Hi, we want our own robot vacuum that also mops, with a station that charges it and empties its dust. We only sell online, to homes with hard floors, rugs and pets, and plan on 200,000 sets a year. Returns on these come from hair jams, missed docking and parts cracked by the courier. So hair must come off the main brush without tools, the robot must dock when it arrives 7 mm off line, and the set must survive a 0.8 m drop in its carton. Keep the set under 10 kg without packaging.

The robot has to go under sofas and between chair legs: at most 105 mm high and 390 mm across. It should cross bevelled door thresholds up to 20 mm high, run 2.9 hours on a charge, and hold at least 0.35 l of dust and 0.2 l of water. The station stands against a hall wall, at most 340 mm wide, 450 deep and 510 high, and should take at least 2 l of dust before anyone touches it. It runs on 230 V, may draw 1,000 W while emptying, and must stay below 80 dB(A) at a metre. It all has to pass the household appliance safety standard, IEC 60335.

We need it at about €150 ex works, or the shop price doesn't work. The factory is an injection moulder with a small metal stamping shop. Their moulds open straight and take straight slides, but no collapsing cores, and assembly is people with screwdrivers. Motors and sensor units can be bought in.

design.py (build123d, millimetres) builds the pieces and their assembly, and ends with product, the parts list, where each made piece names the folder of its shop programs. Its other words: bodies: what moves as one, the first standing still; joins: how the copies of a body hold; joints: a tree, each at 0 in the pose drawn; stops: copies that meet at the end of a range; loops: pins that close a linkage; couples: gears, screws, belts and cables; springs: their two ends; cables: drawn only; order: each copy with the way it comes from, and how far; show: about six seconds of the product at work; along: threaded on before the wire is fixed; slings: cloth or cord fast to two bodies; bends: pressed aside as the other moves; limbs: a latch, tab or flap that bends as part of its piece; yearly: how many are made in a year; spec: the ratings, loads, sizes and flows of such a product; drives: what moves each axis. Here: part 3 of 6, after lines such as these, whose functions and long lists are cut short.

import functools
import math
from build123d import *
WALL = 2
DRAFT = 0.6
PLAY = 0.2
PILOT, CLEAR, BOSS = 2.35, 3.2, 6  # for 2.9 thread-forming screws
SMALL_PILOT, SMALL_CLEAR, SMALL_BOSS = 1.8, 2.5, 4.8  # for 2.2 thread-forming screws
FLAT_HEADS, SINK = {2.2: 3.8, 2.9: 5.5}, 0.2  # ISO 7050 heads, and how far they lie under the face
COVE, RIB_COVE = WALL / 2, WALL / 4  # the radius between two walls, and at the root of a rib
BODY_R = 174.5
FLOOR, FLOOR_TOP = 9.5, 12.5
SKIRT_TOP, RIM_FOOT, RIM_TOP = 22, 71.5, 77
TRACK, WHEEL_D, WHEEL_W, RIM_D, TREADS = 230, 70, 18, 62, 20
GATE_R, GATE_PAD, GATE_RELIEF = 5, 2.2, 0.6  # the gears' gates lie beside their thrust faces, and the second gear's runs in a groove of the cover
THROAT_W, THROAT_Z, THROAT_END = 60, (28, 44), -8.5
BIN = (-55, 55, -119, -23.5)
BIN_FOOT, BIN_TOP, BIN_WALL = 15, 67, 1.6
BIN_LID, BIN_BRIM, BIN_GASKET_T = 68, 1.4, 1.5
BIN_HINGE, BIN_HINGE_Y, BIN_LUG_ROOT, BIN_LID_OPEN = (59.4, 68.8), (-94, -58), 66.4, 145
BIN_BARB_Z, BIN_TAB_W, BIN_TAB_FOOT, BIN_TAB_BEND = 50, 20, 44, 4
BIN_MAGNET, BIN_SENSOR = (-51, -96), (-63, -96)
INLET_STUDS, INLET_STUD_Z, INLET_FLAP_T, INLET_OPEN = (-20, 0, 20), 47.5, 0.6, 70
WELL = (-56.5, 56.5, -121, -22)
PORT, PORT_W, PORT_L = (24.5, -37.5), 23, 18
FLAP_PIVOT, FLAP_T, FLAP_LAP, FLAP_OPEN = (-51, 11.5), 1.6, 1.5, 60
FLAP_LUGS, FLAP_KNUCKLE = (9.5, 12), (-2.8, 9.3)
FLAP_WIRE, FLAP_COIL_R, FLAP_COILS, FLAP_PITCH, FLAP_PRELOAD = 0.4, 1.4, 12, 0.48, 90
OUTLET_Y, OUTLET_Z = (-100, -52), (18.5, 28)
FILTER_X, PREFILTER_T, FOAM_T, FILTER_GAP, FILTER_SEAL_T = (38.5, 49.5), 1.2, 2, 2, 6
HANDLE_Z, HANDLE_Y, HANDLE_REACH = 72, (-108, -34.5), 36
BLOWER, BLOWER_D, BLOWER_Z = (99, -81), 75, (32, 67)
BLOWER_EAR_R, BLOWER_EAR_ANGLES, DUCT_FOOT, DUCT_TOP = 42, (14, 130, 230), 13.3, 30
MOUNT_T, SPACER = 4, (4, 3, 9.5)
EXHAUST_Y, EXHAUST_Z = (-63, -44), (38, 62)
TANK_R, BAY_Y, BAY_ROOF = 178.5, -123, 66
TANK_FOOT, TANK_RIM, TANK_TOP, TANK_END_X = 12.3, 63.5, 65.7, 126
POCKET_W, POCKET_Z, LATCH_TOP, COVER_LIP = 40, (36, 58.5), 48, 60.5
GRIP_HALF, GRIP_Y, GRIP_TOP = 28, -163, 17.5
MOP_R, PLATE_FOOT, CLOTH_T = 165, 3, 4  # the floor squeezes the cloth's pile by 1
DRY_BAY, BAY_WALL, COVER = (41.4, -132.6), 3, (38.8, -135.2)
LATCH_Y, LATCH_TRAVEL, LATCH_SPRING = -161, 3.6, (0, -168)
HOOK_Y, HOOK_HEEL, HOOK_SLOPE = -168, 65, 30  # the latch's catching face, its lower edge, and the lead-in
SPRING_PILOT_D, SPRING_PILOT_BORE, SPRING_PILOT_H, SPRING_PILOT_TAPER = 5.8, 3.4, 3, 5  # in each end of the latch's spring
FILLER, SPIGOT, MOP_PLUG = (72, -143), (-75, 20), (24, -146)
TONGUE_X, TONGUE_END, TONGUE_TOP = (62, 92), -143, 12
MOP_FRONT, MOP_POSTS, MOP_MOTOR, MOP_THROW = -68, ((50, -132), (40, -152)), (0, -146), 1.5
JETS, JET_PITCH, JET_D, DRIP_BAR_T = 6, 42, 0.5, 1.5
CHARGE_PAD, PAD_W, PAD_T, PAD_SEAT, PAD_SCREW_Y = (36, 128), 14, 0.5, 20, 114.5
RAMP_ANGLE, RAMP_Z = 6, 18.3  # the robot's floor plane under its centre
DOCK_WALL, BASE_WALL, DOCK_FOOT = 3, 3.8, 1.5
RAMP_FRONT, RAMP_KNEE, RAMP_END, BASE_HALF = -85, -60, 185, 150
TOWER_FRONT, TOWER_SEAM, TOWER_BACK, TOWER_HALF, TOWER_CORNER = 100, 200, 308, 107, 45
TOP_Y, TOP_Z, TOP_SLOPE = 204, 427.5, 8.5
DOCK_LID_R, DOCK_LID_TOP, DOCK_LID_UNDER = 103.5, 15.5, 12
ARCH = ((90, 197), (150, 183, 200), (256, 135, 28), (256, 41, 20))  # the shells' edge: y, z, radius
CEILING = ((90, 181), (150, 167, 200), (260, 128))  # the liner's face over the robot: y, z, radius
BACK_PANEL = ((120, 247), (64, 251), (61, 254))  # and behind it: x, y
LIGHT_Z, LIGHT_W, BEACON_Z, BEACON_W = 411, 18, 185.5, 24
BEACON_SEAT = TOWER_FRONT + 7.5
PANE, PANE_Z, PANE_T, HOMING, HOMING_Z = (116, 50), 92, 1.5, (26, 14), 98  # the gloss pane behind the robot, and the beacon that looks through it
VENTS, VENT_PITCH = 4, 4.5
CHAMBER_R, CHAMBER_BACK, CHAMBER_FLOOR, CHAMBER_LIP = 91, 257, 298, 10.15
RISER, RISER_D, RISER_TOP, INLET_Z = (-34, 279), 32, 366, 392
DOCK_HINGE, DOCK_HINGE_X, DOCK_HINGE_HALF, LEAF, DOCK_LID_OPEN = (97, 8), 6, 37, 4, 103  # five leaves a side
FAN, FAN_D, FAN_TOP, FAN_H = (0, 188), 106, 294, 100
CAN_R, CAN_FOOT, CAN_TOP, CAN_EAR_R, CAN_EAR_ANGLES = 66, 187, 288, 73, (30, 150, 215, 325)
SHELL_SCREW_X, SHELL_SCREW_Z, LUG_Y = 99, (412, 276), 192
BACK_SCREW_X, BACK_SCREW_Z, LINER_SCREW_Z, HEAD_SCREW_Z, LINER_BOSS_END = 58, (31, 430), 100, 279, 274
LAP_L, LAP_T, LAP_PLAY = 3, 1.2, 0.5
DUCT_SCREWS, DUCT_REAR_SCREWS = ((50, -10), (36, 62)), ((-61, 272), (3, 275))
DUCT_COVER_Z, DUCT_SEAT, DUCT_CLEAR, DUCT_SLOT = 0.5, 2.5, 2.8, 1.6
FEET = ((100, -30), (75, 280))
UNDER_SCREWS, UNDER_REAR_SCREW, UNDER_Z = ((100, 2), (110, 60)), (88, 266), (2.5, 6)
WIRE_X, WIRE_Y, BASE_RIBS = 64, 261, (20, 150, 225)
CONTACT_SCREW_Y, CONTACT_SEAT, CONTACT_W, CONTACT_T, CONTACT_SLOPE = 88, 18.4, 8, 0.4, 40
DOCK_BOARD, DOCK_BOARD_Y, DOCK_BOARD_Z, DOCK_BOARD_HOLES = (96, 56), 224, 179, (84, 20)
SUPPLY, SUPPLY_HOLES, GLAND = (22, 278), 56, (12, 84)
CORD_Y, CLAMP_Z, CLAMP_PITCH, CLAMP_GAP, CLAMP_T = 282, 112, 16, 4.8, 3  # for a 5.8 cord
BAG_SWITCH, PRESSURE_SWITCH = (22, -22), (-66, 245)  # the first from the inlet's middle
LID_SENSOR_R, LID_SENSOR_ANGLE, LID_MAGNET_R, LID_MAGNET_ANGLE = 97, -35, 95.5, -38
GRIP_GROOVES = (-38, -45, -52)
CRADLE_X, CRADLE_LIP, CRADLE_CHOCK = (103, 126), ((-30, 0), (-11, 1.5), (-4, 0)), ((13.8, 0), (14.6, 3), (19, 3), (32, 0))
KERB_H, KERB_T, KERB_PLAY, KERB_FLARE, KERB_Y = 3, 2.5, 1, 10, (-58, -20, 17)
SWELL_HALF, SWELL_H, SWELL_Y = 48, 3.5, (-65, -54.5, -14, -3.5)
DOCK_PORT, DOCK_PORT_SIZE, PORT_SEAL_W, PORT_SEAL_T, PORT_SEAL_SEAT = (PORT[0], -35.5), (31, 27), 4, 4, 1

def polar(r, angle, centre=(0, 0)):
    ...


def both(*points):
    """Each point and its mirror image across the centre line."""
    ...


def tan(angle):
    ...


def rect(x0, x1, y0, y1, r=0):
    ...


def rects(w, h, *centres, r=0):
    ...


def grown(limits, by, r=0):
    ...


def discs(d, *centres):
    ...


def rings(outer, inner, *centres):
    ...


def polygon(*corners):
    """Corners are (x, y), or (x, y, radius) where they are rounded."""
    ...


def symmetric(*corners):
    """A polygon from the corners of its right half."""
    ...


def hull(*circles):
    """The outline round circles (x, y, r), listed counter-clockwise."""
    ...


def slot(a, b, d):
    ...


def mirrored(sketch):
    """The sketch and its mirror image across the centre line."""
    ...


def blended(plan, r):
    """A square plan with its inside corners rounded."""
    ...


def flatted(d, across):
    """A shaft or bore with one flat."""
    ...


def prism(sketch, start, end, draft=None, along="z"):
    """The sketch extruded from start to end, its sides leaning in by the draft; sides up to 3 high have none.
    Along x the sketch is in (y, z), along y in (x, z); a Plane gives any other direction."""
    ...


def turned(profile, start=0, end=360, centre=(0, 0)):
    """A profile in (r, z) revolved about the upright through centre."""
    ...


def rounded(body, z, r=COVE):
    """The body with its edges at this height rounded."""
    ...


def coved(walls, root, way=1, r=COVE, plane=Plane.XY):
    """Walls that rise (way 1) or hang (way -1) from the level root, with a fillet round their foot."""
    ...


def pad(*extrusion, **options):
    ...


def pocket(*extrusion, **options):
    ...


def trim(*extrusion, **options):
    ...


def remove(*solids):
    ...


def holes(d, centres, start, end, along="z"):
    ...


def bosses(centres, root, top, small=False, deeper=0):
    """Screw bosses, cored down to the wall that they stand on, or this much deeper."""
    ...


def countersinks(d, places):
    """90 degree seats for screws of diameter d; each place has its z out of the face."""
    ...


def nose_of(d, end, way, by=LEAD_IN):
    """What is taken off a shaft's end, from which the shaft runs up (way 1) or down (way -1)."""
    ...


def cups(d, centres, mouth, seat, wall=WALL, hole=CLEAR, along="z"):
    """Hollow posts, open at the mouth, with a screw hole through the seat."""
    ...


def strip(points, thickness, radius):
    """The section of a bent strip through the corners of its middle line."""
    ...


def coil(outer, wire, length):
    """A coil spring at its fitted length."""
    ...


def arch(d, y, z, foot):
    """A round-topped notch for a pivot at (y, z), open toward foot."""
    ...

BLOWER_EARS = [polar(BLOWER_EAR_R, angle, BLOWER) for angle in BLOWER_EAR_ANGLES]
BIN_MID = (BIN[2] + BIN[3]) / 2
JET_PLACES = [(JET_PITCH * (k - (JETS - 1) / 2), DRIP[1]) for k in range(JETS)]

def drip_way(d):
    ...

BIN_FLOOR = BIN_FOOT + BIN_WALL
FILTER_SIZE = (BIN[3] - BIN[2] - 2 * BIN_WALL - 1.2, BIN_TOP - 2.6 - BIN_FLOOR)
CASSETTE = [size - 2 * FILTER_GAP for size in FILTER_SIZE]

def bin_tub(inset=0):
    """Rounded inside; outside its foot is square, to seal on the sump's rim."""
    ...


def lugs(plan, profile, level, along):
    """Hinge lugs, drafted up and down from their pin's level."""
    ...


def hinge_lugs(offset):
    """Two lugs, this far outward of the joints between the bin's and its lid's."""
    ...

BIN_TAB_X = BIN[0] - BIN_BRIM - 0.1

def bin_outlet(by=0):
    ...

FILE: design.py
def make_bin():
    (x, z), (y, low) = BIN_HINGE, FLAP_PIVOT
    flap_lugs = Sketch([(Pos(port) * mirrored(rect(*FLAP_LUGS, y - 4, y + 4))).faces()[k] for port in both((PORT[0], 0)) for k in (0, 1)])
    with BuildPart() as tub:
        add(bin_tub())
        add(lugs(hinge_lugs(2.05), discs(5.2, BIN_HINGE) + polygon((x, z), (x - 2.6, z), (x - 2.65, BIN_LUG_ROOT), (BIN[1] - 1, BIN_LUG_ROOT), (BIN[1] - 1, z - 7), (x + 1.6, z - 2)), z, "y"))
        pad(polygon((BIN[0] + 1, BIN_BARB_Z), (BIN_TAB_X - 1, BIN_BARB_Z), (BIN_TAB_X - 1, BIN_BARB_Z + 0.6), (BIN[0] + 1, BIN_BARB_Z + 6.5)), BIN_MID - 5, BIN_MID + 5, 0, "y")  # the lid's catch
        remove(bin_tub(BIN_WALL))
        pocket(discs(1.98, BIN_HINGE), BIN[2], BIN[3], 0, "y")
        # Rails that the filters stand between.
        rails = rects(2.2, 5, *[(FILTER_X[0] - 1.1, y) for y in (BIN[2] + 3.6, BIN[3] - 3.6)]) + rects(4.6, 2.2, *[(FILTER_X[1] + 2.3, y) for y in (BIN[2] + 11, BIN[3] - 11)])
        inset = BIN_WALL + (BIN_TOP - BIN_FLOOR) * tan(DRAFT)
        wall = (grown(BIN, -0.8, 4) - grown(BIN, -inset, 4.5 - inset)) & rect(FILTER_X[0] - 4, 99, -200, 0)
        pad(blended((rails & grown(BIN, -1)) + wall, BIN_WALL / 2) - rect(*FILTER_X, -200, 0), BIN_FLOOR, BIN_TOP - 9)
        # The two emptying ports, and the lugs for their flaps.
        pocket(rects(PORT_W, PORT_L, *both(PORT), r=2), BIN_FOOT, BIN_FLOOR)
        add(prism(flap_lugs, BIN_FOOT, low - 3) & prism(arch(4.8, y, low, BIN_FOOT), -99, 99, 0, "x"))
        pocket(discs(1.98, FLAP_PIVOT), -99, 99, 0, "x")
        inlet = rect(-THROAT_W / 2 + 1, THROAT_W / 2 - 1, THROAT_Z[0] + 1, THROAT_Z[1] - 1, 2)
        pocket(inlet + discs(2.4, *[(x, INLET_STUD_Z) for x in INLET_STUDS]), BIN[3] + 0.2, BIN[3] - 2.7, along="y")
        pocket(bin_outlet(), BIN[1] + 0.2, BIN[1] - 2.7, along="x")
    return tub.part


def handle_lugs():
    return [(0, y + way * 4.3) for y, way in zip(HANDLE_Y, (-1, 1))]


def tab_width():
    return prism(rects(200, BIN_TAB_W, (BIN_TAB_X, BIN_MID)), BIN_LID + BIN_WALL, BIN_TAB_FOOT)


def tab_window():
    return prism(rect(BIN_MID - 5.3, BIN_MID + 5.3, BIN_BARB_Z - 0.05, BIN_BARB_Z + 4), BIN_TAB_X, BIN_TAB_X - 2, along="x")


def make_bin_lid():
    """Hinged on the right. A thumb bends the tab on the left off the bin's catch."""
    top, (x, z), face = BIN_LID + BIN_WALL, BIN_HINGE, BIN_TAB_X
    tab = polygon((face + 1, top), (face - 1.4, top), (face - 1.6, BIN_TAB_FOOT + 3.5), (face - 4, BIN_TAB_FOOT + 0.8), (face - 3, BIN_TAB_FOOT),
                  (face - 0.3, BIN_TAB_FOOT + 3), (face, BIN_LID), (face + 1, BIN_LID))
    with BuildPart() as lid:
        pad(grown(BIN, BIN_BRIM, 4.5 + BIN_BRIM), BIN_LID, top)
        pad(grown(BIN, -BIN_WALL - 0.15, 2.8) - grown(BIN, -BIN_WALL - 1.5, 1.5), BIN_LID, BIN_TOP - 2.5)
        pad(rects(1.4, FILTER_SIZE[0] - 1, (FILTER_X[1] - 1 - FILTER_SEAL_T / 2, BIN_MID)), BIN_LID, BIN_TOP - 2.5)  # presses on the filter's seal
        add(tab_width() & prism(tab, BIN[2], BIN[3], 0, "y"))
        remove(tab_window())
        # The heel behind each lug meets the bin's wall when the lid is open.
        add(lugs(hinge_lugs(-2.05), hull((x, z, 2.6), (x + 4.15, z, 1)) + rect(x - 4, x, BIN_LID, top), z, "y"))
        pocket(discs(2.15, BIN_HINGE), BIN[2], BIN[3], 0, "y")
        pad(rings(8.6, 6.1, BIN_MAGNET), top, top + 2)
        pad(rects(6, 4, *handle_lugs()), top, HANDLE_Z + 2.6)
        pocket(discs(1.98, (0, HANDLE_Z)), BIN[2], BIN[3], 0, "y")
    return lid.part


def make_bin_gasket():
    with BuildPart() as gasket:
        pad(grown(BIN, BIN_BRIM, 4.5 + BIN_BRIM) - grown(BIN, -BIN_WALL - 0.1, 2.8), 0, BIN_GASKET_T)
    return gasket.part


INLET_FLAP_L = INLET_STUD_Z - THROAT_Z[0] + 0.5


def make_inlet_flap():
    """It hangs over the bin's inlet from three studs, and the air bends it inward. The origin is under the middle stud; y runs down."""
    studs = [(x, 0) for x in INLET_STUDS]
    with BuildPart() as flap:
        pad(rect(-THROAT_W / 2 - 1, THROAT_W / 2 + 1, -3, INLET_FLAP_L, 2), -INLET_FLAP_T, 0)
        pad(discs(2.45, *studs), 0, BIN_WALL)
        add([turned(polygon((0, BIN_WALL), (1.6, BIN_WALL), (0.8, BIN_WALL + 1.2), (0, BIN_WALL + 1.2)), centre=stud) for stud in studs])
    return flap.part


def make_bin_handle():
    """A bail that lies flat on the lid; the origin is on its pivot."""
    half, low = (HANDLE_Y[1] - HANDLE_Y[0]) / 2, BIN_LID + BIN_WALL - HANDLE_Z
    bail = rect(-HANDLE_REACH, 12, -half - 2, half + 2, 9) - rect(-HANDLE_REACH + 5, 12, -half + 2, half - 2, 5)
    with BuildPart() as handle:
        pad(bail & rect(-60, 0, -60, 60), low, -low - 0.6)
        for side in (1, -1):
            pad(discs(-2 * low - 0.3), side * (half - 2), side * (half + 2), 0, "y")
        pocket(discs(2.15), -half - 3, half + 3, 0, "y")
    return handle.part


FLAP_TOP = BIN_FOOT - FLAP_PIVOT[1]
FLAP_HEEL = [polar(run, 180 + FLAP_OPEN, polar(FLAP_TOP, 90 + FLAP_OPEN)) for run in (0.5, 3.5)]
FLAP_SPRING_X = -FLAP_LUGS[0] + 0.45
FLAP_SPRING_L = FLAP_COILS * FLAP_PITCH
FLAP_TIPS = ((FLAP_SPRING_X, -7, FLAP_TOP - FLAP_WIRE / 2), (FLAP_SPRING_X + FLAP_SPRING_L, 10, FLAP_TOP - FLAP_T - FLAP_WIRE / 2))  # on the bin, on the flap


def flap_knuckle():
    return prism(rect(*FLAP_KNUCKLE, -6, 9), FLAP_TOP, -3)


def make_bin_flap():
    """A spring holds it shut, and the station's suction swings it down until its heel meets the bin. The origin is on its pin."""
    root, tip = [PORT[1] - FLAP_PIVOT[0] + way * (PORT_L / 2 + FLAP_LAP) for way in (-1, 1)]
    with BuildPart() as flap:
        pad(rect(-PORT_W / 2 - FLAP_LAP, PORT_W / 2 + FLAP_LAP, root, tip, 1.5), FLAP_TOP - FLAP_T, FLAP_TOP)
        add(flap_knuckle() & prism(polygon((root + 3, FLAP_TOP), (1, FLAP_TOP), *FLAP_HEEL, (1, -3, 2), (root + 3, FLAP_TOP - FLAP_T)), -20, 20, 0, "x"))
        pocket(discs(2.2), -20, 20, 0, "x")
    return flap.part


def spring_legs():
    """For each leg of the flap's spring: its tip, and where it leaves the top of the coil."""
    for (x, y, z), way in zip(FLAP_TIPS, (-1, 1)):
        angle = math.degrees(math.atan2(z, y) + way * math.acos(FLAP_COIL_R / math.hypot(y, z)))
        yield Vector(x, y, z), Vector(x, *polar(FLAP_COIL_R, angle))


def make_flap_spring():
    """A torsion spring on the flap's pin, wound up by a quarter turn."""
    wire = FLAP_WIRE + 0.02
    with BuildPart() as spring:
        pad(rings(2 * FLAP_COIL_R + wire, 2 * FLAP_COIL_R - wire), FLAP_SPRING_X - wire / 2, FLAP_SPRING_X + FLAP_SPRING_L + wire / 2, 0, "x")
        for tip, root in spring_legs():
            pad(discs(FLAP_WIRE), 0, (tip - root).length, 0, Plane(root, z_dir=tip - root))
    return spring.part


def make_prefilter():
    """A slotted screen that keeps hair and crumbs off the foam."""
    with BuildPart() as screen:
        pad(rects(*FILTER_SIZE, r=1), 0, PREFILTER_T)
        with GridLocations(3, 14.5, 27, 3):
            pocket(rects(1.6, 12), 0, PREFILTER_T)
    return screen.part


def make_filter_foam():
    with BuildPart() as foam:
        pad(rects(*FILTER_SIZE, r=1), 0, FOAM_T)
    return foam.part


def make_filter_seal():
    """A foam band round the cassette."""
    half_w, half_h = FILTER_SIZE[0] / 2 + 1.2, FILTER_SIZE[1] / 2 + 1.2
    with BuildPart() as band:
        pad(symmetric((half_w, -half_h, 2), (half_w + 2 * half_h * tan(DRAFT), half_h)) - rects(*CASSETTE), 0, FILTER_SEAL_T, 0)
    return band.part


def make_outlet_gasket():
    with BuildPart() as gasket:
        pad(Pos(-sum(OUTLET_Y) / 2, -sum(OUTLET_Z) / 2) * (rect(OUTLET_Y[0] - 3.5, OUTLET_Y[1] + 3.5, OUTLET_Z[0] - 3, OUTLET_Z[1] + 7, 3.5) - bin_outlet()), 0, 3)
    return gasket.part


def duct_plan(inset=0):
    left = WELL[1] + 3.2
    return polygon((left + inset, -119.3 + inset, 3), (108 - inset / 2, -119.3 + inset, 20), (146.4 - inset, -72, 8), (142 - inset, -43 - inset, 8), (left + inset, -43 - inset, 3))


def duct_mouth(inset=0):
    return rect(WELL[1] + 0.1, WELL[1] + 8, OUTLET_Y[0] - 3.6 + inset, OUTLET_Y[1] + 3.6 - inset)


def duct_room():
    return rounded(prism(duct_plan(WALL), DUCT_FOOT, DUCT_TOP - WALL), DUCT_TOP - WALL)


def make_blower_duct():
    """A pan upside down on the chassis' floor, from the bin's outlet to the blower's eye."""
    sill = OUTLET_Z[0] - 3
    with BuildPart() as duct:
        pad(duct_plan(), DUCT_FOOT, DUCT_TOP)
        pad(duct_mouth(), sill, DUCT_TOP)
        pad(duct_mouth(0.15) & rect(0, WELL[1] + 2.5, -200, 0), DUCT_TOP, DUCT_TOP + 16)
        pocket(polygon((WELL[1], DUCT_TOP + 9), (WELL[1] + 1.3, DUCT_TOP + 16), (WELL[1], DUCT_TOP + 16)), -200, 0, 0, "y")  # leads the bin's gasket in
        remove(duct_room())
        pocket(discs(BOSS + 0.4, *BLOWER_EARS), DUCT_TOP - WALL - COVE, DUCT_TOP - WALL)
        pocket(bin_outlet(), WELL[1], WELL[1] + 7, along="x")
        pocket(discs(40, BLOWER) + discs(CLEAR, *BLOWER_EARS), DUCT_TOP - WALL, DUCT_TOP)
    return duct.part


def make_pan_gasket():
    with BuildPart() as gasket:
        pad(duct_plan(-0.4) - duct_plan(WALL + 0.6), 0, 1.2)
    return gasket.part


def make_blower_gasket():
    with BuildPart() as gasket:
        pad(rings(58, 40), 0, 3)
    return gasket.part


def make_blower_mount():
    """One lies under each of the blower's ears and one on it; the screw is tightened on a spacer through both."""
    with BuildPart() as mount:
        pad(rings(7.5, SPACER[0]), 0, MOUNT_T, 0)
    return mount.part


EXHAUST_X = BLOWER[0] + 38


def exhaust_section(by=0):
    return rect(EXHAUST_Y[0] - by, EXHAUST_Y[1] + by, EXHAUST_Z[0] - by, EXHAUST_Z[1] + by, 2 + by / 2)


def make_exhaust_duct():
    """Pushed over the blower's outlet; it ends behind the right grille."""
    with BuildPart() as duct:
        pad(exhaust_section(1.6), EXHAUST_X - 3, 168, -DRAFT, "x")
        pocket(exhaust_section(-0.02), EXHAUST_X - 3, 168, -DRAFT, "x")
        trim(discs(2 * BODY_R - 8), 0, 80, 0)
    return duct.part


def make_exhaust_foam():
    with BuildPart() as foam:
        pad(rects(EXHAUST_Y[1] - EXHAUST_Y[0] + 1, EXHAUST_Z[1] - EXHAUST_Z[0] + 1, r=2), 0, 10, 0)
    return foam.part


# ================================================================ Mop module

def tank_body(inset=0):
    """The tank swells a little beyond the robot's rim and tucks under at its foot."""
    heel = (TANK_R - 9 - inset / 2, TANK_FOOT + inset, WALL) if inset else (TANK_R - 9, TANK_FOOT)
    profile = polygon((0, TANK_FOOT + inset), heel, (TANK_R - 0.6 - inset, SKIRT_TOP + inset / 2, 5 - inset), (TANK_R - inset, TANK_RIM), (0, TANK_RIM))
    grip = prism(rect(-GRIP_HALF - inset, GRIP_HALF + inset, -200, GRIP_Y + 1.1 * inset), 10, GRIP_TOP + inset)
    limits, floor = (3 - TANK_END_X, TANK_END_X - 3, -200, BAY_Y - 0.3), TANK_FOOT + inset
    walls = rounded(prism(grown(limits, -inset, WALL), TANK_RIM, floor), floor) if inset else prism(rect(*limits), TANK_RIM, 0)
    return (turned(profile, 200, 340) & walls) - (grip if inset else rounded(grip, GRIP_TOP))


def dry_bay(inset=0):
    return rect(-DRY_BAY[0] + inset, DRY_BAY[0] - inset, -200, DRY_BAY[1] - inset, 4 - inset)


def cover_plan(by=0):
    return rect(-COVER[0] - by, COVER[0] + by, -200, COVER[1] + by, 1.5)


def cover_skirt(by=0):
    return turned(rect(TANK_R - WALL - by, TANK_R + by, COVER_LIP - by, TANK_RIM), 250, 290) & prism(cover_plan(by), 0, 80, 0)


MOP_MOTOR_SCREWS = [(MOP_MOTOR[0] + side * 4.5, MOP_MOTOR[1]) for side in (1, -1)]  # N20 front face
PLATE_TOP, PLATE_HOOD = PLATE_FOOT + WALL, 8.3
LATCH_SEAT = 26


@functools.cache
def uprights(tank, x, within):
    """The joints of the tank's round wall with the partitions on either side."""
    return [edge for edge in tank.edges() if edge.bounding_box().size.Z > 30 and edge.center().Y < 8 - TANK_R and abs(abs(edge.center().X) - x) < within]


def make_tank():
    floor, half = TANK_FOOT + WALL, POCKET_W / 2
    with BuildPart() as tank:
        add(tank_body())
        remove(tank_body(WALL))
        # The dry bay for the motor, and the latch's shaft within it
        bay = (dry_bay() - dry_bay(BAY_WALL)) & rect(-99, 99, -TANK_R, 0)
        add(prism(bay, floor - 0.5, TANK_RIM) & tank_body(1))
        fillet(uprights(tank, DRY_BAY[0] - BAY_WALL / 2, BAY_WALL), COVE)
        shaft = rect(-half - 2.2, half + 2.2, -200, LATCH_Y + 2.3) - rect(-half + 0.2, half - 0.2, -200, LATCH_Y - 0.1)
        guides = mirrored(rect(half - 1.7, half + 1, LATCH_Y - 5, LATCH_Y - 2.65))
        shaft += rects(5, 2.4, *both((COVER[0] - 1.3, -145), (COVER[0] - 1.3, -160))) + rects(2.4, 5, *both((12, COVER[1] - 1.3)))  # ribs for the cover
        ledges = prism(mirrored(rect(half - 4, half + 1, -171, -169)), floor, POCKET_Z[0] - LATCH_TRAVEL)
        walls = prism(blended((bay + shaft) & rect(-99, 99, -TANK_R, 0), 0.8) + guides, floor - 0.5, TANK_RIM)
        add((coved(walls, floor, r=RIB_COVE) + ledges) & tank_body(1))
        fillet(uprights(tank, half + 2, 0.7), 0.8)
        pad(discs(9, LATCH_SPRING), GRIP_TOP + 1, LATCH_SEAT)
        pad(discs(SPRING_PILOT_D, LATCH_SPRING), LATCH_SEAT, LATCH_SEAT + SPRING_PILOT_H, SPRING_PILOT_TAPER)
        holes(SPRING_PILOT_BORE, [LATCH_SPRING], LATCH_SEAT + SPRING_PILOT_H, GRIP_TOP + WALL)
        pocket(rect(-half, half, *POCKET_Z, 1), -TANK_R - 1, -TANK_R + 4, along="y")
        remove(cover_skirt(0.15))
        pocket(discs(4.2, MOP_MOTOR) + discs(1.8, *MOP_MOTOR_SCREWS), TANK_FOOT, floor)
        # Guides, the plate's posts and the outlet
        pad(mirrored(rect(TONGUE_X[0] - 2.2, TONGUE_X[0] - PLAY, TONGUE_END, BAY_Y - 2)), TANK_FOOT, FLOOR)
        pad(discs(8, *both(*MOP_POSTS)), TANK_FOOT, PLATE_HOOD + PLAY)
        pad(discs(5, *both(*MOP_POSTS)), PLATE_HOOD + PLAY, PLATE_HOOD - WALL - PLAY)
        holes(SMALL_PILOT, both(*MOP_POSTS), PLATE_HOOD - WALL - PLAY, TANK_FOOT + 0.6)
        pad(discs(6, SPIGOT), BAY_Y - 1.5, BAY_Y + 7, along="y")
        remove(Pos(SPIGOT[0], BAY_Y, SPIGOT[1]) * Rot(-90, 0, 0) * nose_of(5.8, 7, -1, 0.6))
        holes(3, [SPIGOT], BAY_Y + 7, BAY_Y - 3.2, "y")
    return tank.part


def tank_roof():
    profile = polygon((0, TANK_RIM), (TANK_R, TANK_RIM), (TANK_R - 0.1, TANK_RIM + 1), (TANK_R - 2.5, TANK_TOP), (0, TANK_TOP))
    section = polygon((-200, TANK_RIM), (BAY_Y, TANK_RIM), (BAY_Y, TANK_TOP, COVE), (-200, TANK_TOP))  # it clears the fillet in the bay
    return turned(profile, 200, 340) & prism(section, 3 - TANK_END_X, TANK_END_X - 3, 0, "x")


def water_plan(inset):
    """The water's room at the tank's rim, where the draft has thinned the dry bay's wall."""
    walls = discs(2 * (TANK_R - WALL - inset)) & rect(-TANK_END_X + 10 + inset, TANK_END_X - 10 - inset, -200, BAY_Y - 0.3 - WALL - inset)
    plan = walls - dry_bay((TANK_RIM - TANK_FOOT - WALL) * tan(DRAFT) - inset)
    return plan.face().fillet_2d(COVE, plan.vertices().sort_by(Axis.Y)[:2])


def filler_dish(by=0):
    """It runs on inboard as a well for the finger that lifts the plug's tab"""
    return slot((FILLER[0] - 15, FILLER[1]), FILLER, 20 + 2 * by)


def make_tank_top():
    floor = TANK_TOP - 2.7
    with BuildPart() as top:
        add(tank_roof())
        pocket(cover_plan(0.15), TANK_RIM, TANK_TOP)
        pad(water_plan(0.1) - water_plan(1.5), TANK_RIM, TANK_RIM - 2)  # a tongue all round locates it, and makes the weld's shear joint
        pad(filler_dish(1.8), TANK_RIM, floor - 1.8)
        pocket(filler_dish(), TANK_TOP, floor)
        holes(14, [FILLER], floor, floor - 1.8)
    return top.part


COVER_GATE = (-MOP_PLUG[0], MOP_PLUG[1])


def make_latch_cover():
    with BuildPart() as cover:
        add(tank_roof() & prism(cover_plan(), TANK_RIM, TANK_TOP))
        add(cover_skirt())
        pad(discs(GATE_PAD, COVER_GATE), TANK_RIM, COVER_LIP)
        pocket(rect(-7.4, 7.4, HOOK_Y - 0.4, LATCH_Y + 0.3) + rects(12.2, 6.2, MOP_PLUG), TANK_RIM, TANK_TOP)
    return cover.part


def latch_plan(inset=0):
    return rect(-POCKET_W / 2 + 0.3 + inset, POCKET_W / 2 - 0.3 - inset, -200, LATCH_Y - 0.1 - inset, 0.8) & discs(2 * (TANK_R - 2.8 - inset))


def latch_draft():
    """The latch's top falls toward the finger, for the slide that forms the room under the hook."""
    root = LATCH_Y - 4
    return prism(polygon((root, LATCH_TOP), (-200, LATCH_TOP), (-200, LATCH_TOP - (200 + root) * tan(DRAFT))), -99, 99, 0, "x")


def make_tank_latch():
    """Pressed down, it draws its hook out of the bay's roof; as the tank slides in, the roof's edge presses it down by its ramp."""
    back, hook, seat = LATCH_Y - 0.1, BAY_ROOF + LATCH_TRAVEL - 0.6, LATCH_TOP - WALL
    nose, toe = back - 0.3, BAY_ROOF - 0.4
    profile = polygon((back - 2.43, TANK_RIM), (nose, TANK_RIM), (nose, toe), (nose - (hook - toe) / tan(HOOK_SLOPE), hook), (HOOK_Y, hook), (HOOK_Y, HOOK_HEEL))
    with BuildPart() as latch:
        pad(latch_plan(), POCKET_Z[0], LATCH_TOP)
        remove(latch_draft())
        hollow = latch_plan(WALL) - mirrored(rect(POCKET_W / 2 - 3.5, POCKET_W, back - 6.6, back))
        remove(rounded(prism(hollow, POCKET_Z[0], seat), seat))
        pad(discs(SPRING_PILOT_D, LATCH_SPRING), seat, seat - SPRING_PILOT_H, SPRING_PILOT_TAPER)
        holes(SPRING_PILOT_BORE, [LATCH_SPRING], seat - SPRING_PILOT_H, seat)
        pocket(mirrored(rect(POCKET_W / 2 - 1.75, POCKET_W, back - 4.85, back - 2.6)), LATCH_TOP, POCKET_Z[0])  # for the tank's guide ribs
        upright = prism(rect(-POCKET_W / 2 + 0.5, POCKET_W / 2 - 0.5, back - 2.6, back - 0.13), LATCH_TOP, TANK_RIM)
        add([upright, coved(upright, LATCH_TOP) & prism(rect(2 - POCKET_W / 2, POCKET_W / 2 - 2, -200, back - 1), LATCH_TOP, LATCH_TOP + COVE)])
        add(prism(rect(-7, 7, HOOK_Y, nose), TANK_RIM, hook) & prism(profile, -9, 9, 0, "x"))
    return latch.part


LATCH_SPRING_L = LATCH_TOP - WALL - LATCH_SEAT


def make_latch_spring():
    return coil(7.5, 0.6, LATCH_SPRING_L)


def make_filler_plug():
    """The origin is on the floor of the filler's dish"""
    with BuildPart() as plug:
        pad(discs(18.5), 0, 2)
        pad(rect(-18, 0, -5, 5, 3), 1, 2.5)  # the pull tab
        pad(discs(14.6), 0, -4, 0)
        pocket(discs(10.5), -4, 0.4)
        holes(0.8, [(2, 0)], 0.4, 2)  # lets air in as the pump draws
    return plug.part


def make_water_socket():
    """A grommet that takes the tank's spigot: its flange bears the push, and its barb the pull. z runs forward through the bay's wall"""
    with BuildPart() as grommet:
        add(turned(polygon((3.3, -0.3), (7, -0.3), (7, 1.4), (5.15, 1.4), (5.15, 3.2), (5.8, 3.2), (4.6, 5.4), (4.6, 9.5), (2.7, 9.5), (2.7, 13), (1.35, 13), (1.35, 7.5), (2.7, 7.5), (2.7, 1))))
    return grommet.part


def make_pump_cradle():
    """Rubber; the origin is on the chassis' floor"""
    with BuildPart() as cradle:
        pad(polygon((-12.3, 0), (12.3, 0), (12.3, 24, 11), (-12.3, 24, 11)) - discs(16.5, (0, 12)), -11.9, 11.9, 0, "x")
    return cradle.part


def mop_outline(inset=0):
    edge = math.sqrt(MOP_R ** 2 - MOP_FRONT ** 2)
    with BuildSketch() as outline:
        add(discs(2 * (MOP_R - inset)) & rect(-edge + 18 + inset, edge - 18 - inset, -200, MOP_FRONT - inset))
        fillet(outline.vertices(), 10 - inset)
    return outline.sketch


def plate_hoods(inset=0):
    """Raised slots: four for the tank's posts."""
    posts = [slot((x, y - MOP_THROW), (x, y + MOP_THROW), 13 - 2 * inset).face() for x, y in both(*MOP_POSTS)]
    return prism(Sketch(posts), PLATE_FOOT, PLATE_HOOD - inset)


def make_mop_plate():
    x, y = MOP_MOTOR
    yoke = ((x - MOP_THROW - 0.5, y), (x + MOP_THROW + 0.5, y))
    with BuildPart() as plate:
        pad(mop_outline(2), PLATE_FOOT, PLATE_TOP)
        pad(mop_outline(2) - mop_outline(3.8), PLATE_TOP, PLATE_TOP + 2.5, 2)
        add(plate_hoods())
        remove(plate_hoods(WALL))
        pocket(Sketch([slot((u, v - MOP_THROW - PLAY), (u, v + MOP_THROW + PLAY), 5.3).face() for u, v in both(*MOP_POSTS)]), PLATE_HOOD - WALL, PLATE_HOOD)
        pad(slot(*yoke, 14.2) - slot(*yoke, 10.2), PLATE_TOP, PLATE_TOP + 3, 1)
        pocket(slot(*yoke, 10.2), PLATE_FOOT, PLATE_TOP)
        holes(9, JET_PLACES, PLATE_FOOT, PLATE_TOP)  # the drops fall through on to the cloth
    return plate.part


def make_mop_cloth():
    with BuildPart() as cloth:
        pad(mop_outline(), 0, CLOTH_T)
    return cloth.part


def make_drip_bar():
    """Closes the water's way under the chassis. Its jets are so fine that each stroke of the pump feeds all alike"""
    with BuildPart() as bar:
        pad(drip_way(10), FLOOR - DRIP_BAR_T, FLOOR)
        holes(JET_D, JET_PLACES, FLOOR - DRIP_BAR_T, FLOOR)
    return bar.part


def make_eccentric():
    """The origin is on the motor's axis, at the floor plane"""
    with BuildPart() as cam:
        pad(discs(10, (MOP_THROW, 0)), PLATE_TOP, PLATE_TOP + 3)
        pad(discs(6.4), PLATE_TOP + 3, FLOOR + 0.8)
        pocket(flatted(3.02, 2.5), FLOOR + 0.8, PLATE_TOP)
    return cam.part


# ================================================================ Station

DOCKED = Location((0, 0, RAMP_Z), (RAMP_ANGLE, 0, 0))  # the robot's frame as it stands on the ramp
RAMP = Plane(DOCKED)
TOP = Plane(Location((0, TOP_Y, TOP_Z), (TOP_SLOPE, 0, 0)))  # the shells' sloping rim
BASE_DECK = RAMP_Z + RAMP_END * tan(RAMP_ANGLE)

DOCK_PORTS = both(DOCK_PORT)
RISER_SOCKET = (RISER_D + 3.6, 12)
LID_MAGNET = polar(LID_MAGNET_R, LID_MAGNET_ANGLE)
CAN_EARS = [polar(CAN_EAR_R, angle, FAN) for angle in CAN_EAR_ANGLES]
DOCK_BOARD_POSTS = both(*[(DOCK_BOARD_HOLES[0] / 2, DOCK_BOARD_Y + side * DOCK_BOARD_HOLES[1] / 2) for side in (1, -1)])
SUPPLY_SCREWS = [(SUPPLY[0] + side * SUPPLY_HOLES / 2, SUPPLY[1]) for side in (1, -1)]
SUPPLY_SEAT = BASE_DECK + 6
CONTACT_SCREWS = both((CHARGE_PAD[0], CONTACT_SCREW_Y))
CONTACT_CREST = DOCKED * Pos(0, CHARGE_PAD[1], FLOOR)
CHAMBER_WALL, FLANGE = 2.8, (-3.8, -1)
FILTER_T, DOME_H, DOME_WALL = 6, 17, 1.8
SHELL_SCREWS = both(*[(SHELL_SCREW_X, z) for z in SHELL_SCREW_Z])
BACK_SCREWS = both(*[(BACK_SCREW_X, z) for z in BACK_SCREW_Z])
LINER_SCREWS, HEAD_SCREWS = both((BACK_SCREW_X, LINER_SCREW_Z)), both((BACK_SCREW_X, HEAD_SCREW_Z))
CLAMP_SCREWS, CLAMP_Y = [(GLAND[0] + side * CLAMP_PITCH / 2, CLAMP_Z) for side in (1, -1)], CORD_Y - CLAMP_GAP / 2
INNER_BACK = TOWER_BACK - DOCK_WALL


def ramp_z(y):
    return RAMP_Z + y * tan(RAMP_ANGLE)


def top_z(y):
    return TOP_Z + (y - TOP_Y) * tan(TOP_SLOPE)


def nose_arc(half, front):
    with BuildSketch() as sketch:
        with BuildLine():
            ThreePointArc((half, TOWER_SEAM), (0, front), (-half, TOWER_SEAM))
            Line((-half, TOWER_SEAM), (half, TOWER_SEAM))
        make_face()
    return sketch.sketch


def tower_plan(inset=0):
    """Round in front of the seam, square with round corners behind it."""
    half = TOWER_HALF - inset
    return nose_arc(half, TOWER_FRONT + inset) + symmetric((half, TOWER_SEAM), (half - 1.3, TOWER_BACK - inset, TOWER_CORNER - inset))


def tower(inset=0):
    return prism(tower_plan(inset), 0, 460, 0)


def across(*corners):
    """A side view, extruded across the whole station."""
    return prism(polygon(*corners), -200, 200, 0, "x")


def arch_cut():
    """Its sill falls 3 degrees, so that the mould shuts on it"""
    (front, _), (back, sill, _) = ARCH[0], ARCH[-1]
    return across(*ARCH, (front, sill - (back - front) * tan(3)))


def front_side_view():
    return across((90, top_z(90)), (90, 100), (TOWER_SEAM - 0.1, 100), (TOWER_SEAM - 0.1, top_z(TOWER_SEAM))) - arch_cut()


REAR_FOOT = ((TOWER_SEAM + 0.1, DOCK_FOOT + 1.3), (350, DOCK_FOOT - 0.5))


def rear_side_view():
    return across((TOWER_SEAM + 0.1, top_z(TOWER_SEAM)), *REAR_FOOT, (350, top_z(350))) - arch_cut()


def lap(z0, z1, by=0):
    """The rear shell's tongue on each side, or the front shell's rebate for it"""
    inner = TOWER_HALF - DOCK_WALL
    return prism(mirrored(rect(inner - 3 * by, inner + LAP_T + by, TOWER_SEAM - LAP_L - by, TOWER_SEAM + 0.5)), z0, z1, 0)


def make_front_shell():
    with BuildPart() as shell:
        add(tower() - tower(DOCK_WALL))
        ties = rects(9, 1.8, *[(x + math.copysign(4.5, x), z) for x, z in SHELL_SCREWS])
        add(prism(discs(BOSS + 0.4, *SHELL_SCREWS) + ties, 160, LUG_Y, along="y") & tower(1))
        holes(PILOT, SHELL_SCREWS, LUG_Y, LUG_Y - 11.5, "y")
        holes(PILOT - 0.4, SHELL_SCREWS, LUG_Y - 11.5, LUG_Y - 19, "y")
        add(front_side_view(), mode=Mode.INTERSECT)
        remove(lap(100, 460, LAP_PLAY))
        pocket(rects(LIGHT_W + 0.3, 4.3, (0, LIGHT_Z + 1), r=1), TOWER_FRONT - 0.2, TOWER_FRONT + 4, along="y")
    return shell.part


def make_rear_shell():
    """The tower's frame: it stands on the base, and the motor's housing stands on its two shelves."""
    deep, seat = LINER_SCREWS + HEAD_SCREWS, CAN_TOP - 2.8 + (290 - LUG_Y - 20) * tan(DRAFT)
    with BuildPart() as shell:
        add(tower() - tower(DOCK_WALL))
        add(rear_side_view(), mode=Mode.INTERSECT)
        add(lap(170, TOP_Z - 3))
        add(prism(mirrored(rect(96, TOWER_HALF + 1, seat - 4, seat)), 290, TOWER_SEAM + 0.1, along="y") & tower(1))
        cups(7.4, deep, TOWER_BACK - 0.5, LINER_BOSS_END, along="y")
        pocket(discs(7.4, *deep) + discs(CLEAR, *BACK_SCREWS) + discs(12, GLAND), TOWER_BACK, INNER_BACK, along="y")
        countersinks(2.9, [Pos(x, TOWER_BACK, z) * Rot(-90, 0, 0) for x, z in BACK_SCREWS])
        pad(rects(100, 2, *[(0, z) for z in (BASE_DECK + 1, *range(130, 350, 40))]), INNER_BACK, INNER_BACK - 5, along="y")  # ribs; the lowest rests on the base
        # The cord's anchorage: two blades that the clamp presses it on
        pad(discs(BOSS + 0.8, *CLAMP_SCREWS), INNER_BACK, CLAMP_Y, along="y")
        pad(rects(CLAMP_PITCH, 1.8, (GLAND[0], CLAMP_Z + 2.1), (GLAND[0], CLAMP_Z - 2.1)), INNER_BACK, CLAMP_Y + CLAMP_GAP, along="y")
        holes(PILOT, CLAMP_SCREWS, CLAMP_Y, INNER_BACK - 3, "y")
    return shell.part


def make_cord_clamp():
    """Its rib bites the cord's sheath between the shell's two blades; the origin is on its face"""
    with BuildPart() as clamp:
        pad(slot(*both((CLAMP_PITCH / 2, 0)), 8), 0, -CLAMP_T)
        pad(rects(8, 1.2), 0, 0.4)
        holes(CLEAR, both((CLAMP_PITCH / 2, 0)), 0, -CLAMP_T)
    return clamp.part


def make_light_pipe():
    with BuildPart() as pipe:
        pad(rects(LIGHT_W, 2, (0, LIGHT_Z), r=0.9), TOWER_FRONT + 4.5, TOWER_FRONT - 1, along="y")
        add(tower(), mode=Mode.INTERSECT)
        add(prism(rects(LIGHT_W + 6, 7, (0, LIGHT_Z - 2.3)), TOWER_FRONT + 5.5, TOWER_FRONT + 2.6, along="y") & tower(DOCK_WALL + 0.03))
    return pipe.part


def liner_body(inset=0):
    """What lies above the arch's ceiling and behind its back panel."""
    half = TOWER_HALF - 4.8 - inset
    plan = nose_arc(half, TOWER_FRONT + 3.4 + inset) + symmetric((half, TOWER_SEAM), (half + 0.85, 270))
    ceiling = [(y, z + 1.05 * inset, *r) for y, z, *r in CEILING]
    recess = across(*ceiling, (260, 0), (90, 0)) & prism(symmetric((120, 0), *[(x, y + inset) for x, y in BACK_PANEL]), 0, 200, 0)
    return prism(plan, 10, 220, 0) - recess


def liner_room():
    """Behind the liner, with fillets where its sides meet the ceiling and the back panel."""
    room = liner_body(DOCK_WALL).solid()
    sides = [face for face in room.faces() if abs(face.normal_at().Z) < 0.01 and face.bounding_box().max.Z > 219 and face.center().Y < 269]
    corners = [edge for face in sides for edge in face.edges() if 11 < edge.center().Z < 200 and edge.center().Y < 269 and sum(edge in side.edges() for side in sides) == 1]
    return Part([room.fillet(DOCK_WALL / 2, corners)])


LINER_RIM = (*[(y, z - 0.3, *r) for y, z, *r in ARCH[:2]], (TOWER_SEAM, 164), (262, ARCH[2][1] + 3))
LINER_FOOT = ((262, BASE_DECK + 0.9), (BACK_PANEL[0][1], BASE_DECK + 0.05))  # it leans 3 degrees, so that the mould shuts on it
LINER_GATE = (BACK_SCREW_X, LINER_SCREW_Z + 7)  # on a rib of the screw's boss


def liner_side_view():
    """Its nose passes under the front shell's edge, so that it comes off alone to show the board."""
    return across(*LINER_RIM, *LINER_FOOT, (90, 100))


def make_liner():
    with BuildPart() as liner:
        add(liner_body())
        over_panel = liner.edges().filter_by_position(Axis.Y, BACK_PANEL[0][1], CEILING[-1][0]).filter_by_position(Axis.Z, CEILING[-1][1], CEILING[1][1])
        fillet(over_panel, DOCK_WALL / 2)
        remove(liner_room())
        add(liner_side_view(), mode=Mode.INTERSECT)
        pad(discs(BOSS + 0.4, *LINER_SCREWS) + mirrored(slot(LINER_SCREWS[0], LINER_GATE, 2.4)), BACK_PANEL[-1][1] + 1, LINER_BOSS_END, along="y")
        holes(PILOT, LINER_SCREWS, LINER_BOSS_END, BACK_PANEL[-1][1] + DOCK_WALL, "y")
        pocket(rects(BEACON_W + 0.3, 11.3, (0, BEACON_Z), r=5), TOWER_FRONT + 3, TOWER_FRONT + 8, along="y")
        pocket(rects(BEACON_W + 5.4, 11.5, (0, BEACON_Z)), TOWER_FRONT + 10, BEACON_SEAT, along="y")
        face = BACK_PANEL[-1][1]
        pocket(rects(PANE[0] + 0.4, PANE[1] + 0.4, (0, PANE_Z), r=2.2), face, face + 0.8, along="y")
        pocket(rects(HOMING[0] + 0.2, HOMING[1] + 0.2, (0, HOMING_Z), r=2), face, face + DOCK_WALL, along="y")
    return liner.part


def make_beacon_pane():
    """Clear to infrared."""
    with BuildPart() as pane:
        pad(rects(*PANE, r=2), 0, PANE_T)
    return pane.part


def base_plan(inset=0):
    wings = symmetric((116 - inset, RAMP_FRONT + inset, 20 - inset), (BASE_HALF + 2 - inset, 100, 70 - inset), (TOWER_HALF - inset, 176 - inset / 2, 30 + inset), (TOWER_HALF - inset, TOWER_SEAM - 0.3 - inset))
    return wings + (tower_plan(DOCK_WALL + 0.1 + inset) & rect(-200, 200, RAMP_END, 400))


def on_ramp(corners, x0, x1, inset=0):
    """A hump on the ramp, from its side view in the docked robot's frame."""
    (first, _), (last, _) = corners[0], corners[-1]
    side = polygon(*[(y, z - inset) for y, z in corners], (last, -12), (first, -12))
    return DOCKED * prism(side, x0, x1, 0, "x")


def base_side_view(inset=0):
    tip = (RAMP_FRONT - 5, DOCK_FOOT - 0.3 - inset)
    return across((tip[0], -9), tip, (RAMP_KNEE, ramp_z(RAMP_KNEE) - inset), (RAMP_END, BASE_DECK - inset), (320, BASE_DECK - inset), (320, -9))


def base_body(inset=0):
    side = base_side_view(inset)
    # Each tyre nests between a lip and a chock
    chock = [(y + inset, z) for y, z in CRADLE_CHOCK]
    side += [on_ramp(hump, sign * (CRADLE_X[0] + inset), sign * (CRADLE_X[1] - inset), inset) for hump in (CRADLE_LIP, chock) for sign in (1, -1)]
    # A swell lifts the ports to the robot's sole, and gives the duct its height
    toe, back, front, end = SWELL_Y
    swell = on_ramp(((toe, -1.4), (back, SWELL_H), (front, SWELL_H), (end + 3 * inset, 0)), -99, 99, inset)
    side += swell & prism(rect(inset - SWELL_HALF, SWELL_HALF - inset, -99, 99), 0, 30)
    return prism(base_plan(inset), DOCK_FOOT, BASE_DECK + 1) & side


def base_room():
    """Under the base, with a fillet where its rim meets the ramp and the deck."""
    room = (prism(base_plan(BASE_WALL - 0.1), -8, BASE_DECK) & base_side_view(BASE_WALL)).solid()
    rim = [face for face in room.faces() if abs(face.normal_at().Z) < 0.1]
    corners = [edge for face in rim for edge in face.edges() if edge.center().Z > -7 and sum(edge in side.edges() for side in rim) == 1]
    return Part([room.fillet(COVE, corners)]) + (base_body(BASE_WALL) & prism(base_plan(BASE_WALL + 1.5), 0, BASE_DECK, 0))


def kerbs():
    """They meet the tyres' inner faces and steer the robot on to the centre line; the side brushes' hubs pass over them"""
    (toe, throat, end), face = KERB_Y, (TRACK - WHEEL_W) / 2 - KERB_PLAY
    line = [(face - KERB_FLARE, toe), (face, throat), (face, end)]
    plan = mirrored(polygon(*line, *[(x - KERB_T, y) for x, y in line[::-1]]))
    return prism(plan, ramp_z(toe) - 3, 30) & (DOCKED * prism(polygon((toe - 2, -1), (toe + 10, KERB_H), (end + 2, KERB_H), (end + 2, -1)), -130, 130, 0, "x"))


def dock_ports():
    return prism(rects(*DOCK_PORT_SIZE, *DOCK_PORTS, r=1.5), ramp_z(20), DUCT_SEAT + 1, -DRAFT)


def port_seal_plan(by=0):
    return rects(*[size + 2 * (PORT_SEAL_W + by) for size in DOCK_PORT_SIZE], r=3 + by)


def channel(by=0):
    """The two ports' ways join and run back to the riser."""
    x, y = RISER
    corners = [(43, -50), (43, 30), (20, 76), (20, 215), (x + 18, y + 15), (x - 18, y + 15), (x - 18, y - 13), (-20, 205), (-20, 76), (-43, 30), (-43, -50)]
    with BuildSketch() as way:
        add(polygon(*corners))
        if by:
            offset(amount=by)
    return way.sketch


def contact_slots(by=0):
    return rects(CONTACT_W + 1.2 + 2 * by, 36 + 2 * by, *both((CHARGE_PAD[0], 120)), r=0.8 + by)


@functools.cache
def make_base():
    room, feet, front = base_room(), both(*FEET), both(*DUCT_SCREWS)
    with BuildPart() as base:
        add(base_body())
        remove(room)
        # Underneath: the duct's walls, stiffening ribs, and posts for feet and screws
        splitter = rect(-1.4, 1.4, -51, 30)
        ribs = mirrored(rect(76.7, 79.3, -70, 303)) + rects(310, 2.6, *[(0, y) for y in BASE_RIBS])
        inside = prism(channel(2.8) - channel() + splitter, BASE_DECK - 1, DUCT_SEAT + 0.8) + prism(ribs - channel(2), BASE_DECK - 1, UNDER_Z[1])
        inside += prism(discs(SMALL_BOSS + 0.7, *front), BASE_DECK - 1, DUCT_SEAT) + prism(rings(11, 5, *feet), BASE_DECK - 1, 3)
        inside += prism(discs(SMALL_BOSS + 0.7, *both(*UNDER_SCREWS)), BASE_DECK - 1, UNDER_Z[1])
        inside += prism(discs(SMALL_BOSS + 0.4, *CONTACT_SCREWS), BASE_DECK - 1, CONTACT_SEAT)
        inside += prism(rects(7, 12, *both((BACK_SCREW_X, INNER_BACK - 7))), BASE_DECK - 1, BACK_SCREW_Z[0] - 3.5)
        add(inside & base_body(1))
        for centres, seat in ((front, DUCT_SEAT), (CONTACT_SCREWS, CONTACT_SEAT), (both(*UNDER_SCREWS), UNDER_Z[1])):
            for x, y in centres:
                holes(SMALL_PILOT, [(x, y)], seat, ramp_z(y) - 1.5)
        pocket(rects(7, 5, *both(*[(WIRE_X, y) for y in BASE_RIBS[1:]])), UNDER_Z[1], 22)  # ways for the contacts' wires
        pad(discs(8, *DUCT_REAR_SCREWS), BASE_DECK - 1, DUCT_SEAT + 7)
        pocket(discs(4.6, *DUCT_REAR_SCREWS), BASE_DECK, DUCT_SEAT + 9)
        bosses(DUCT_REAR_SCREWS, DUCT_SEAT + 7, DUCT_SEAT, small=True)
        pad(discs(8, *both(UNDER_REAR_SCREW)), BASE_DECK - 1, UNDER_Z[1] + 7)
        pocket(discs(4.6, *both(UNDER_REAR_SCREW)), BASE_DECK, UNDER_Z[1] + 9)
        bosses(both(UNDER_REAR_SCREW), UNDER_Z[1] + 7, UNDER_Z[1], small=True)
        holes(PILOT, both((BACK_SCREW_X, BACK_SCREW_Z[0])), INNER_BACK, INNER_BACK - 11.5, "y")
        # On top: ports, kerbs, the contacts' slots, grip grooves for the tyres, the riser's socket
        remove(dock_ports())
        for port in DOCK_PORTS:
            pocket(Pos(*port) * port_seal_plan(0.2), PORT_SEAL_SEAT, SWELL_H + 0.5, along=RAMP)
        add(kerbs())
        pocket(contact_slots(), BASE_DECK, CONTACT_SEAT)
        grooves = prism(rects(16, 2.5, *both(*[(TRACK / 2 - 3, y) for y in GRIP_GROOVES])), 0, 30, 0)
        remove(grooves & prism(rects(400, 400), -0.7, 1, 0, RAMP))
        pad(rings(RISER_SOCKET[0] + 5, RISER_SOCKET[0], RISER), BASE_DECK, BASE_DECK + RISER_SOCKET[1])
        pocket(discs(RISER_D - 3, RISER) + discs(6, *both((WIRE_X, WIRE_Y))), BASE_DECK, BASE_DECK - BASE_WALL)
        bosses(SUPPLY_SCREWS, BASE_DECK, SUPPLY_SEAT, small=True)
    return base.part


def make_base_plate():
    """Closes one side of the ramp from below; turned over, it closes the other"""
    beside_duct = polygon((59, -18), (200, -18), (200, 272), (74, 272), (70, 262), (58, 262), (27, 203), (27, 82), (47, 72), (47, 40), (59, 10))
    with BuildPart() as plate:
        pad(base_plan(BASE_WALL + 0.5) & beside_duct, 0, UNDER_Z[1] - UNDER_Z[0])
        holes(SMALL_CLEAR, [*UNDER_SCREWS, UNDER_REAR_SCREW], 0, UNDER_Z[1] - UNDER_Z[0])
    return plate.part


def make_duct_cover():
    """Clear, so that a blockage shows"""
    front, head = both(*DUCT_SCREWS), FLAT_HEADS[2.2] + 2 * SINK
    with BuildPart() as cover:
        pad(channel(3.5) + discs(13, *front, *DUCT_REAR_SCREWS), DUCT_COVER_Z, DUCT_SEAT)
        holes(DUCT_CLEAR, front, DUCT_COVER_Z, DUCT_SEAT)
        countersinks(2.2, [Pos(x, y, DUCT_COVER_Z) * Rot(180, 0, 0) for x, y in front])
        for x, y in DUCT_REAR_SCREWS:  # countersunk slots take up the scatter of the length
            ends = (x, y - DUCT_SLOT / 2), (x, y + DUCT_SLOT / 2)
            pocket(slot(*ends, DUCT_CLEAR), DUCT_COVER_Z, DUCT_SEAT)
            pocket(slot(*ends, head), DUCT_COVER_Z, DUCT_COVER_Z + 1, 45)
    return cover.part


def make_duct_gasket():
    with BuildPart() as gasket:
        pad(channel(3) - channel(-0.5), 0, 1.2)
    return gasket.part


def make_port_seal():
    """Soft foam, which the robot's weight can squeeze"""
    with BuildPart() as seal:
        pad(port_seal_plan() - rects(*DOCK_PORT_SIZE, r=1.5), 0, PORT_SEAL_T, 0)
    return seal.part


CONTACT_BEND = 1.6


def contact_path():
    """A foot, an arm up through the ramp, and a crest that the robot's pad presses down."""
    crest_y, crest_z = CONTACT_CREST.position.Y - CONTACT_SCREW_Y, CONTACT_CREST.position.Z - CONTACT_SEAT + 0.42
    knee = (crest_y - (crest_z + CONTACT_T / 2) / tan(CONTACT_SLOPE), -CONTACT_T / 2)
    return [(-4, -CONTACT_T / 2), knee, (crest_y, crest_z), polar(13, -CONTACT_SLOPE, (crest_y, crest_z))]


def make_dock_contact():
    """The origin is on the boss"""
    with BuildPart() as contact:
        pad(strip(contact_path(), CONTACT_T, CONTACT_BEND), -CONTACT_W / 2, CONTACT_W / 2, 0, "x")
        holes(SMALL_CLEAR, [(0, 0)], 0, -CONTACT_T)
    return contact.part


def chamber_plan(inset=0, y=TOP_Y):
    return discs(2 * (CHAMBER_R - inset), (0, y)) & rect(-200, 200, -200, y + CHAMBER_BACK - TOP_Y - inset)


CHAMBER_BRIM, CHAMBER_BAND = 455, 405


def tub_plan(inset=0):
    with BuildSketch() as plan:
        add(chamber_plan(inset))
        fillet(plan.vertices().group_by(Axis.Y)[-1], 2.5 * CHAMBER_WALL - inset)
    return plan.sketch


def chamber_tub(inset=0):
    """Rounded inside; outside, rings and bosses stand on its foot right up to the edge."""
    tub = prism(tub_plan(inset), CHAMBER_BRIM, CHAMBER_FLOOR + inset)
    return rounded(tub, CHAMBER_FLOOR + inset, inset / 2) if inset else tub


def under_top(z):
    return prism(rects(500, 500), z, -500, 0, TOP)


def vents():
    arcs = Sketch([rings(2 * r + 2.6, 2 * r, (0, TOP_Y)).face() for r in [DOCK_LID_R + 1 + VENT_PITCH * k for k in range(VENTS)]])
    return arcs & mirrored(polygon((0, TOP_Y), polar(200, 10, (0, TOP_Y)), polar(200, 53, (0, TOP_Y)))) & tower_plan(DOCK_WALL + 3)


def screw_lugs(root, z):
    """Forked lugs that the front shell's screws pass through."""
    lugs = prism(mirrored(rect(CHAMBER_R - 2, TOWER_HALF - 4.1, LUG_Y - 0.1, LUG_Y + 3.1)), root, z - 5)
    return lugs - [prism(arch(CLEAR, x, z, z - 6), LUG_Y - 1, LUG_Y + 4, 0, "y") for x in (SHELL_SCREW_X, -SHELL_SCREW_X)]


def hinge_leaves(numbers, y):
    """The chamber has the even ones, the lid the odd ones between them."""
    return rects(LEAF - 0.1, 40, *both(*[(DOCK_HINGE_X + LEAF * (k + 0.5), y) for k in numbers]))


INLET = Plane(Location((RISER[0], CHAMBER_BACK - CHAMBER_WALL - (CHAMBER_BRIM - INLET_Z) * tan(DRAFT), INLET_Z), (90 - DRAFT, 0, 0)))
BAG_SWITCH_AT = (RISER[0] + BAG_SWITCH[0], INLET_Z + BAG_SWITCH[1])
LID_SENSOR = polar(LID_SENSOR_R, LID_SENSOR_ANGLE)
LID_SENSOR_AT = TOP.location * Pos(*LID_SENSOR, FLANGE[0]) * Rot(0, 0, LID_SENSOR_ANGLE)
DOCK_PIVOT = (TOP.location * Pos(0, *DOCK_HINGE)).position
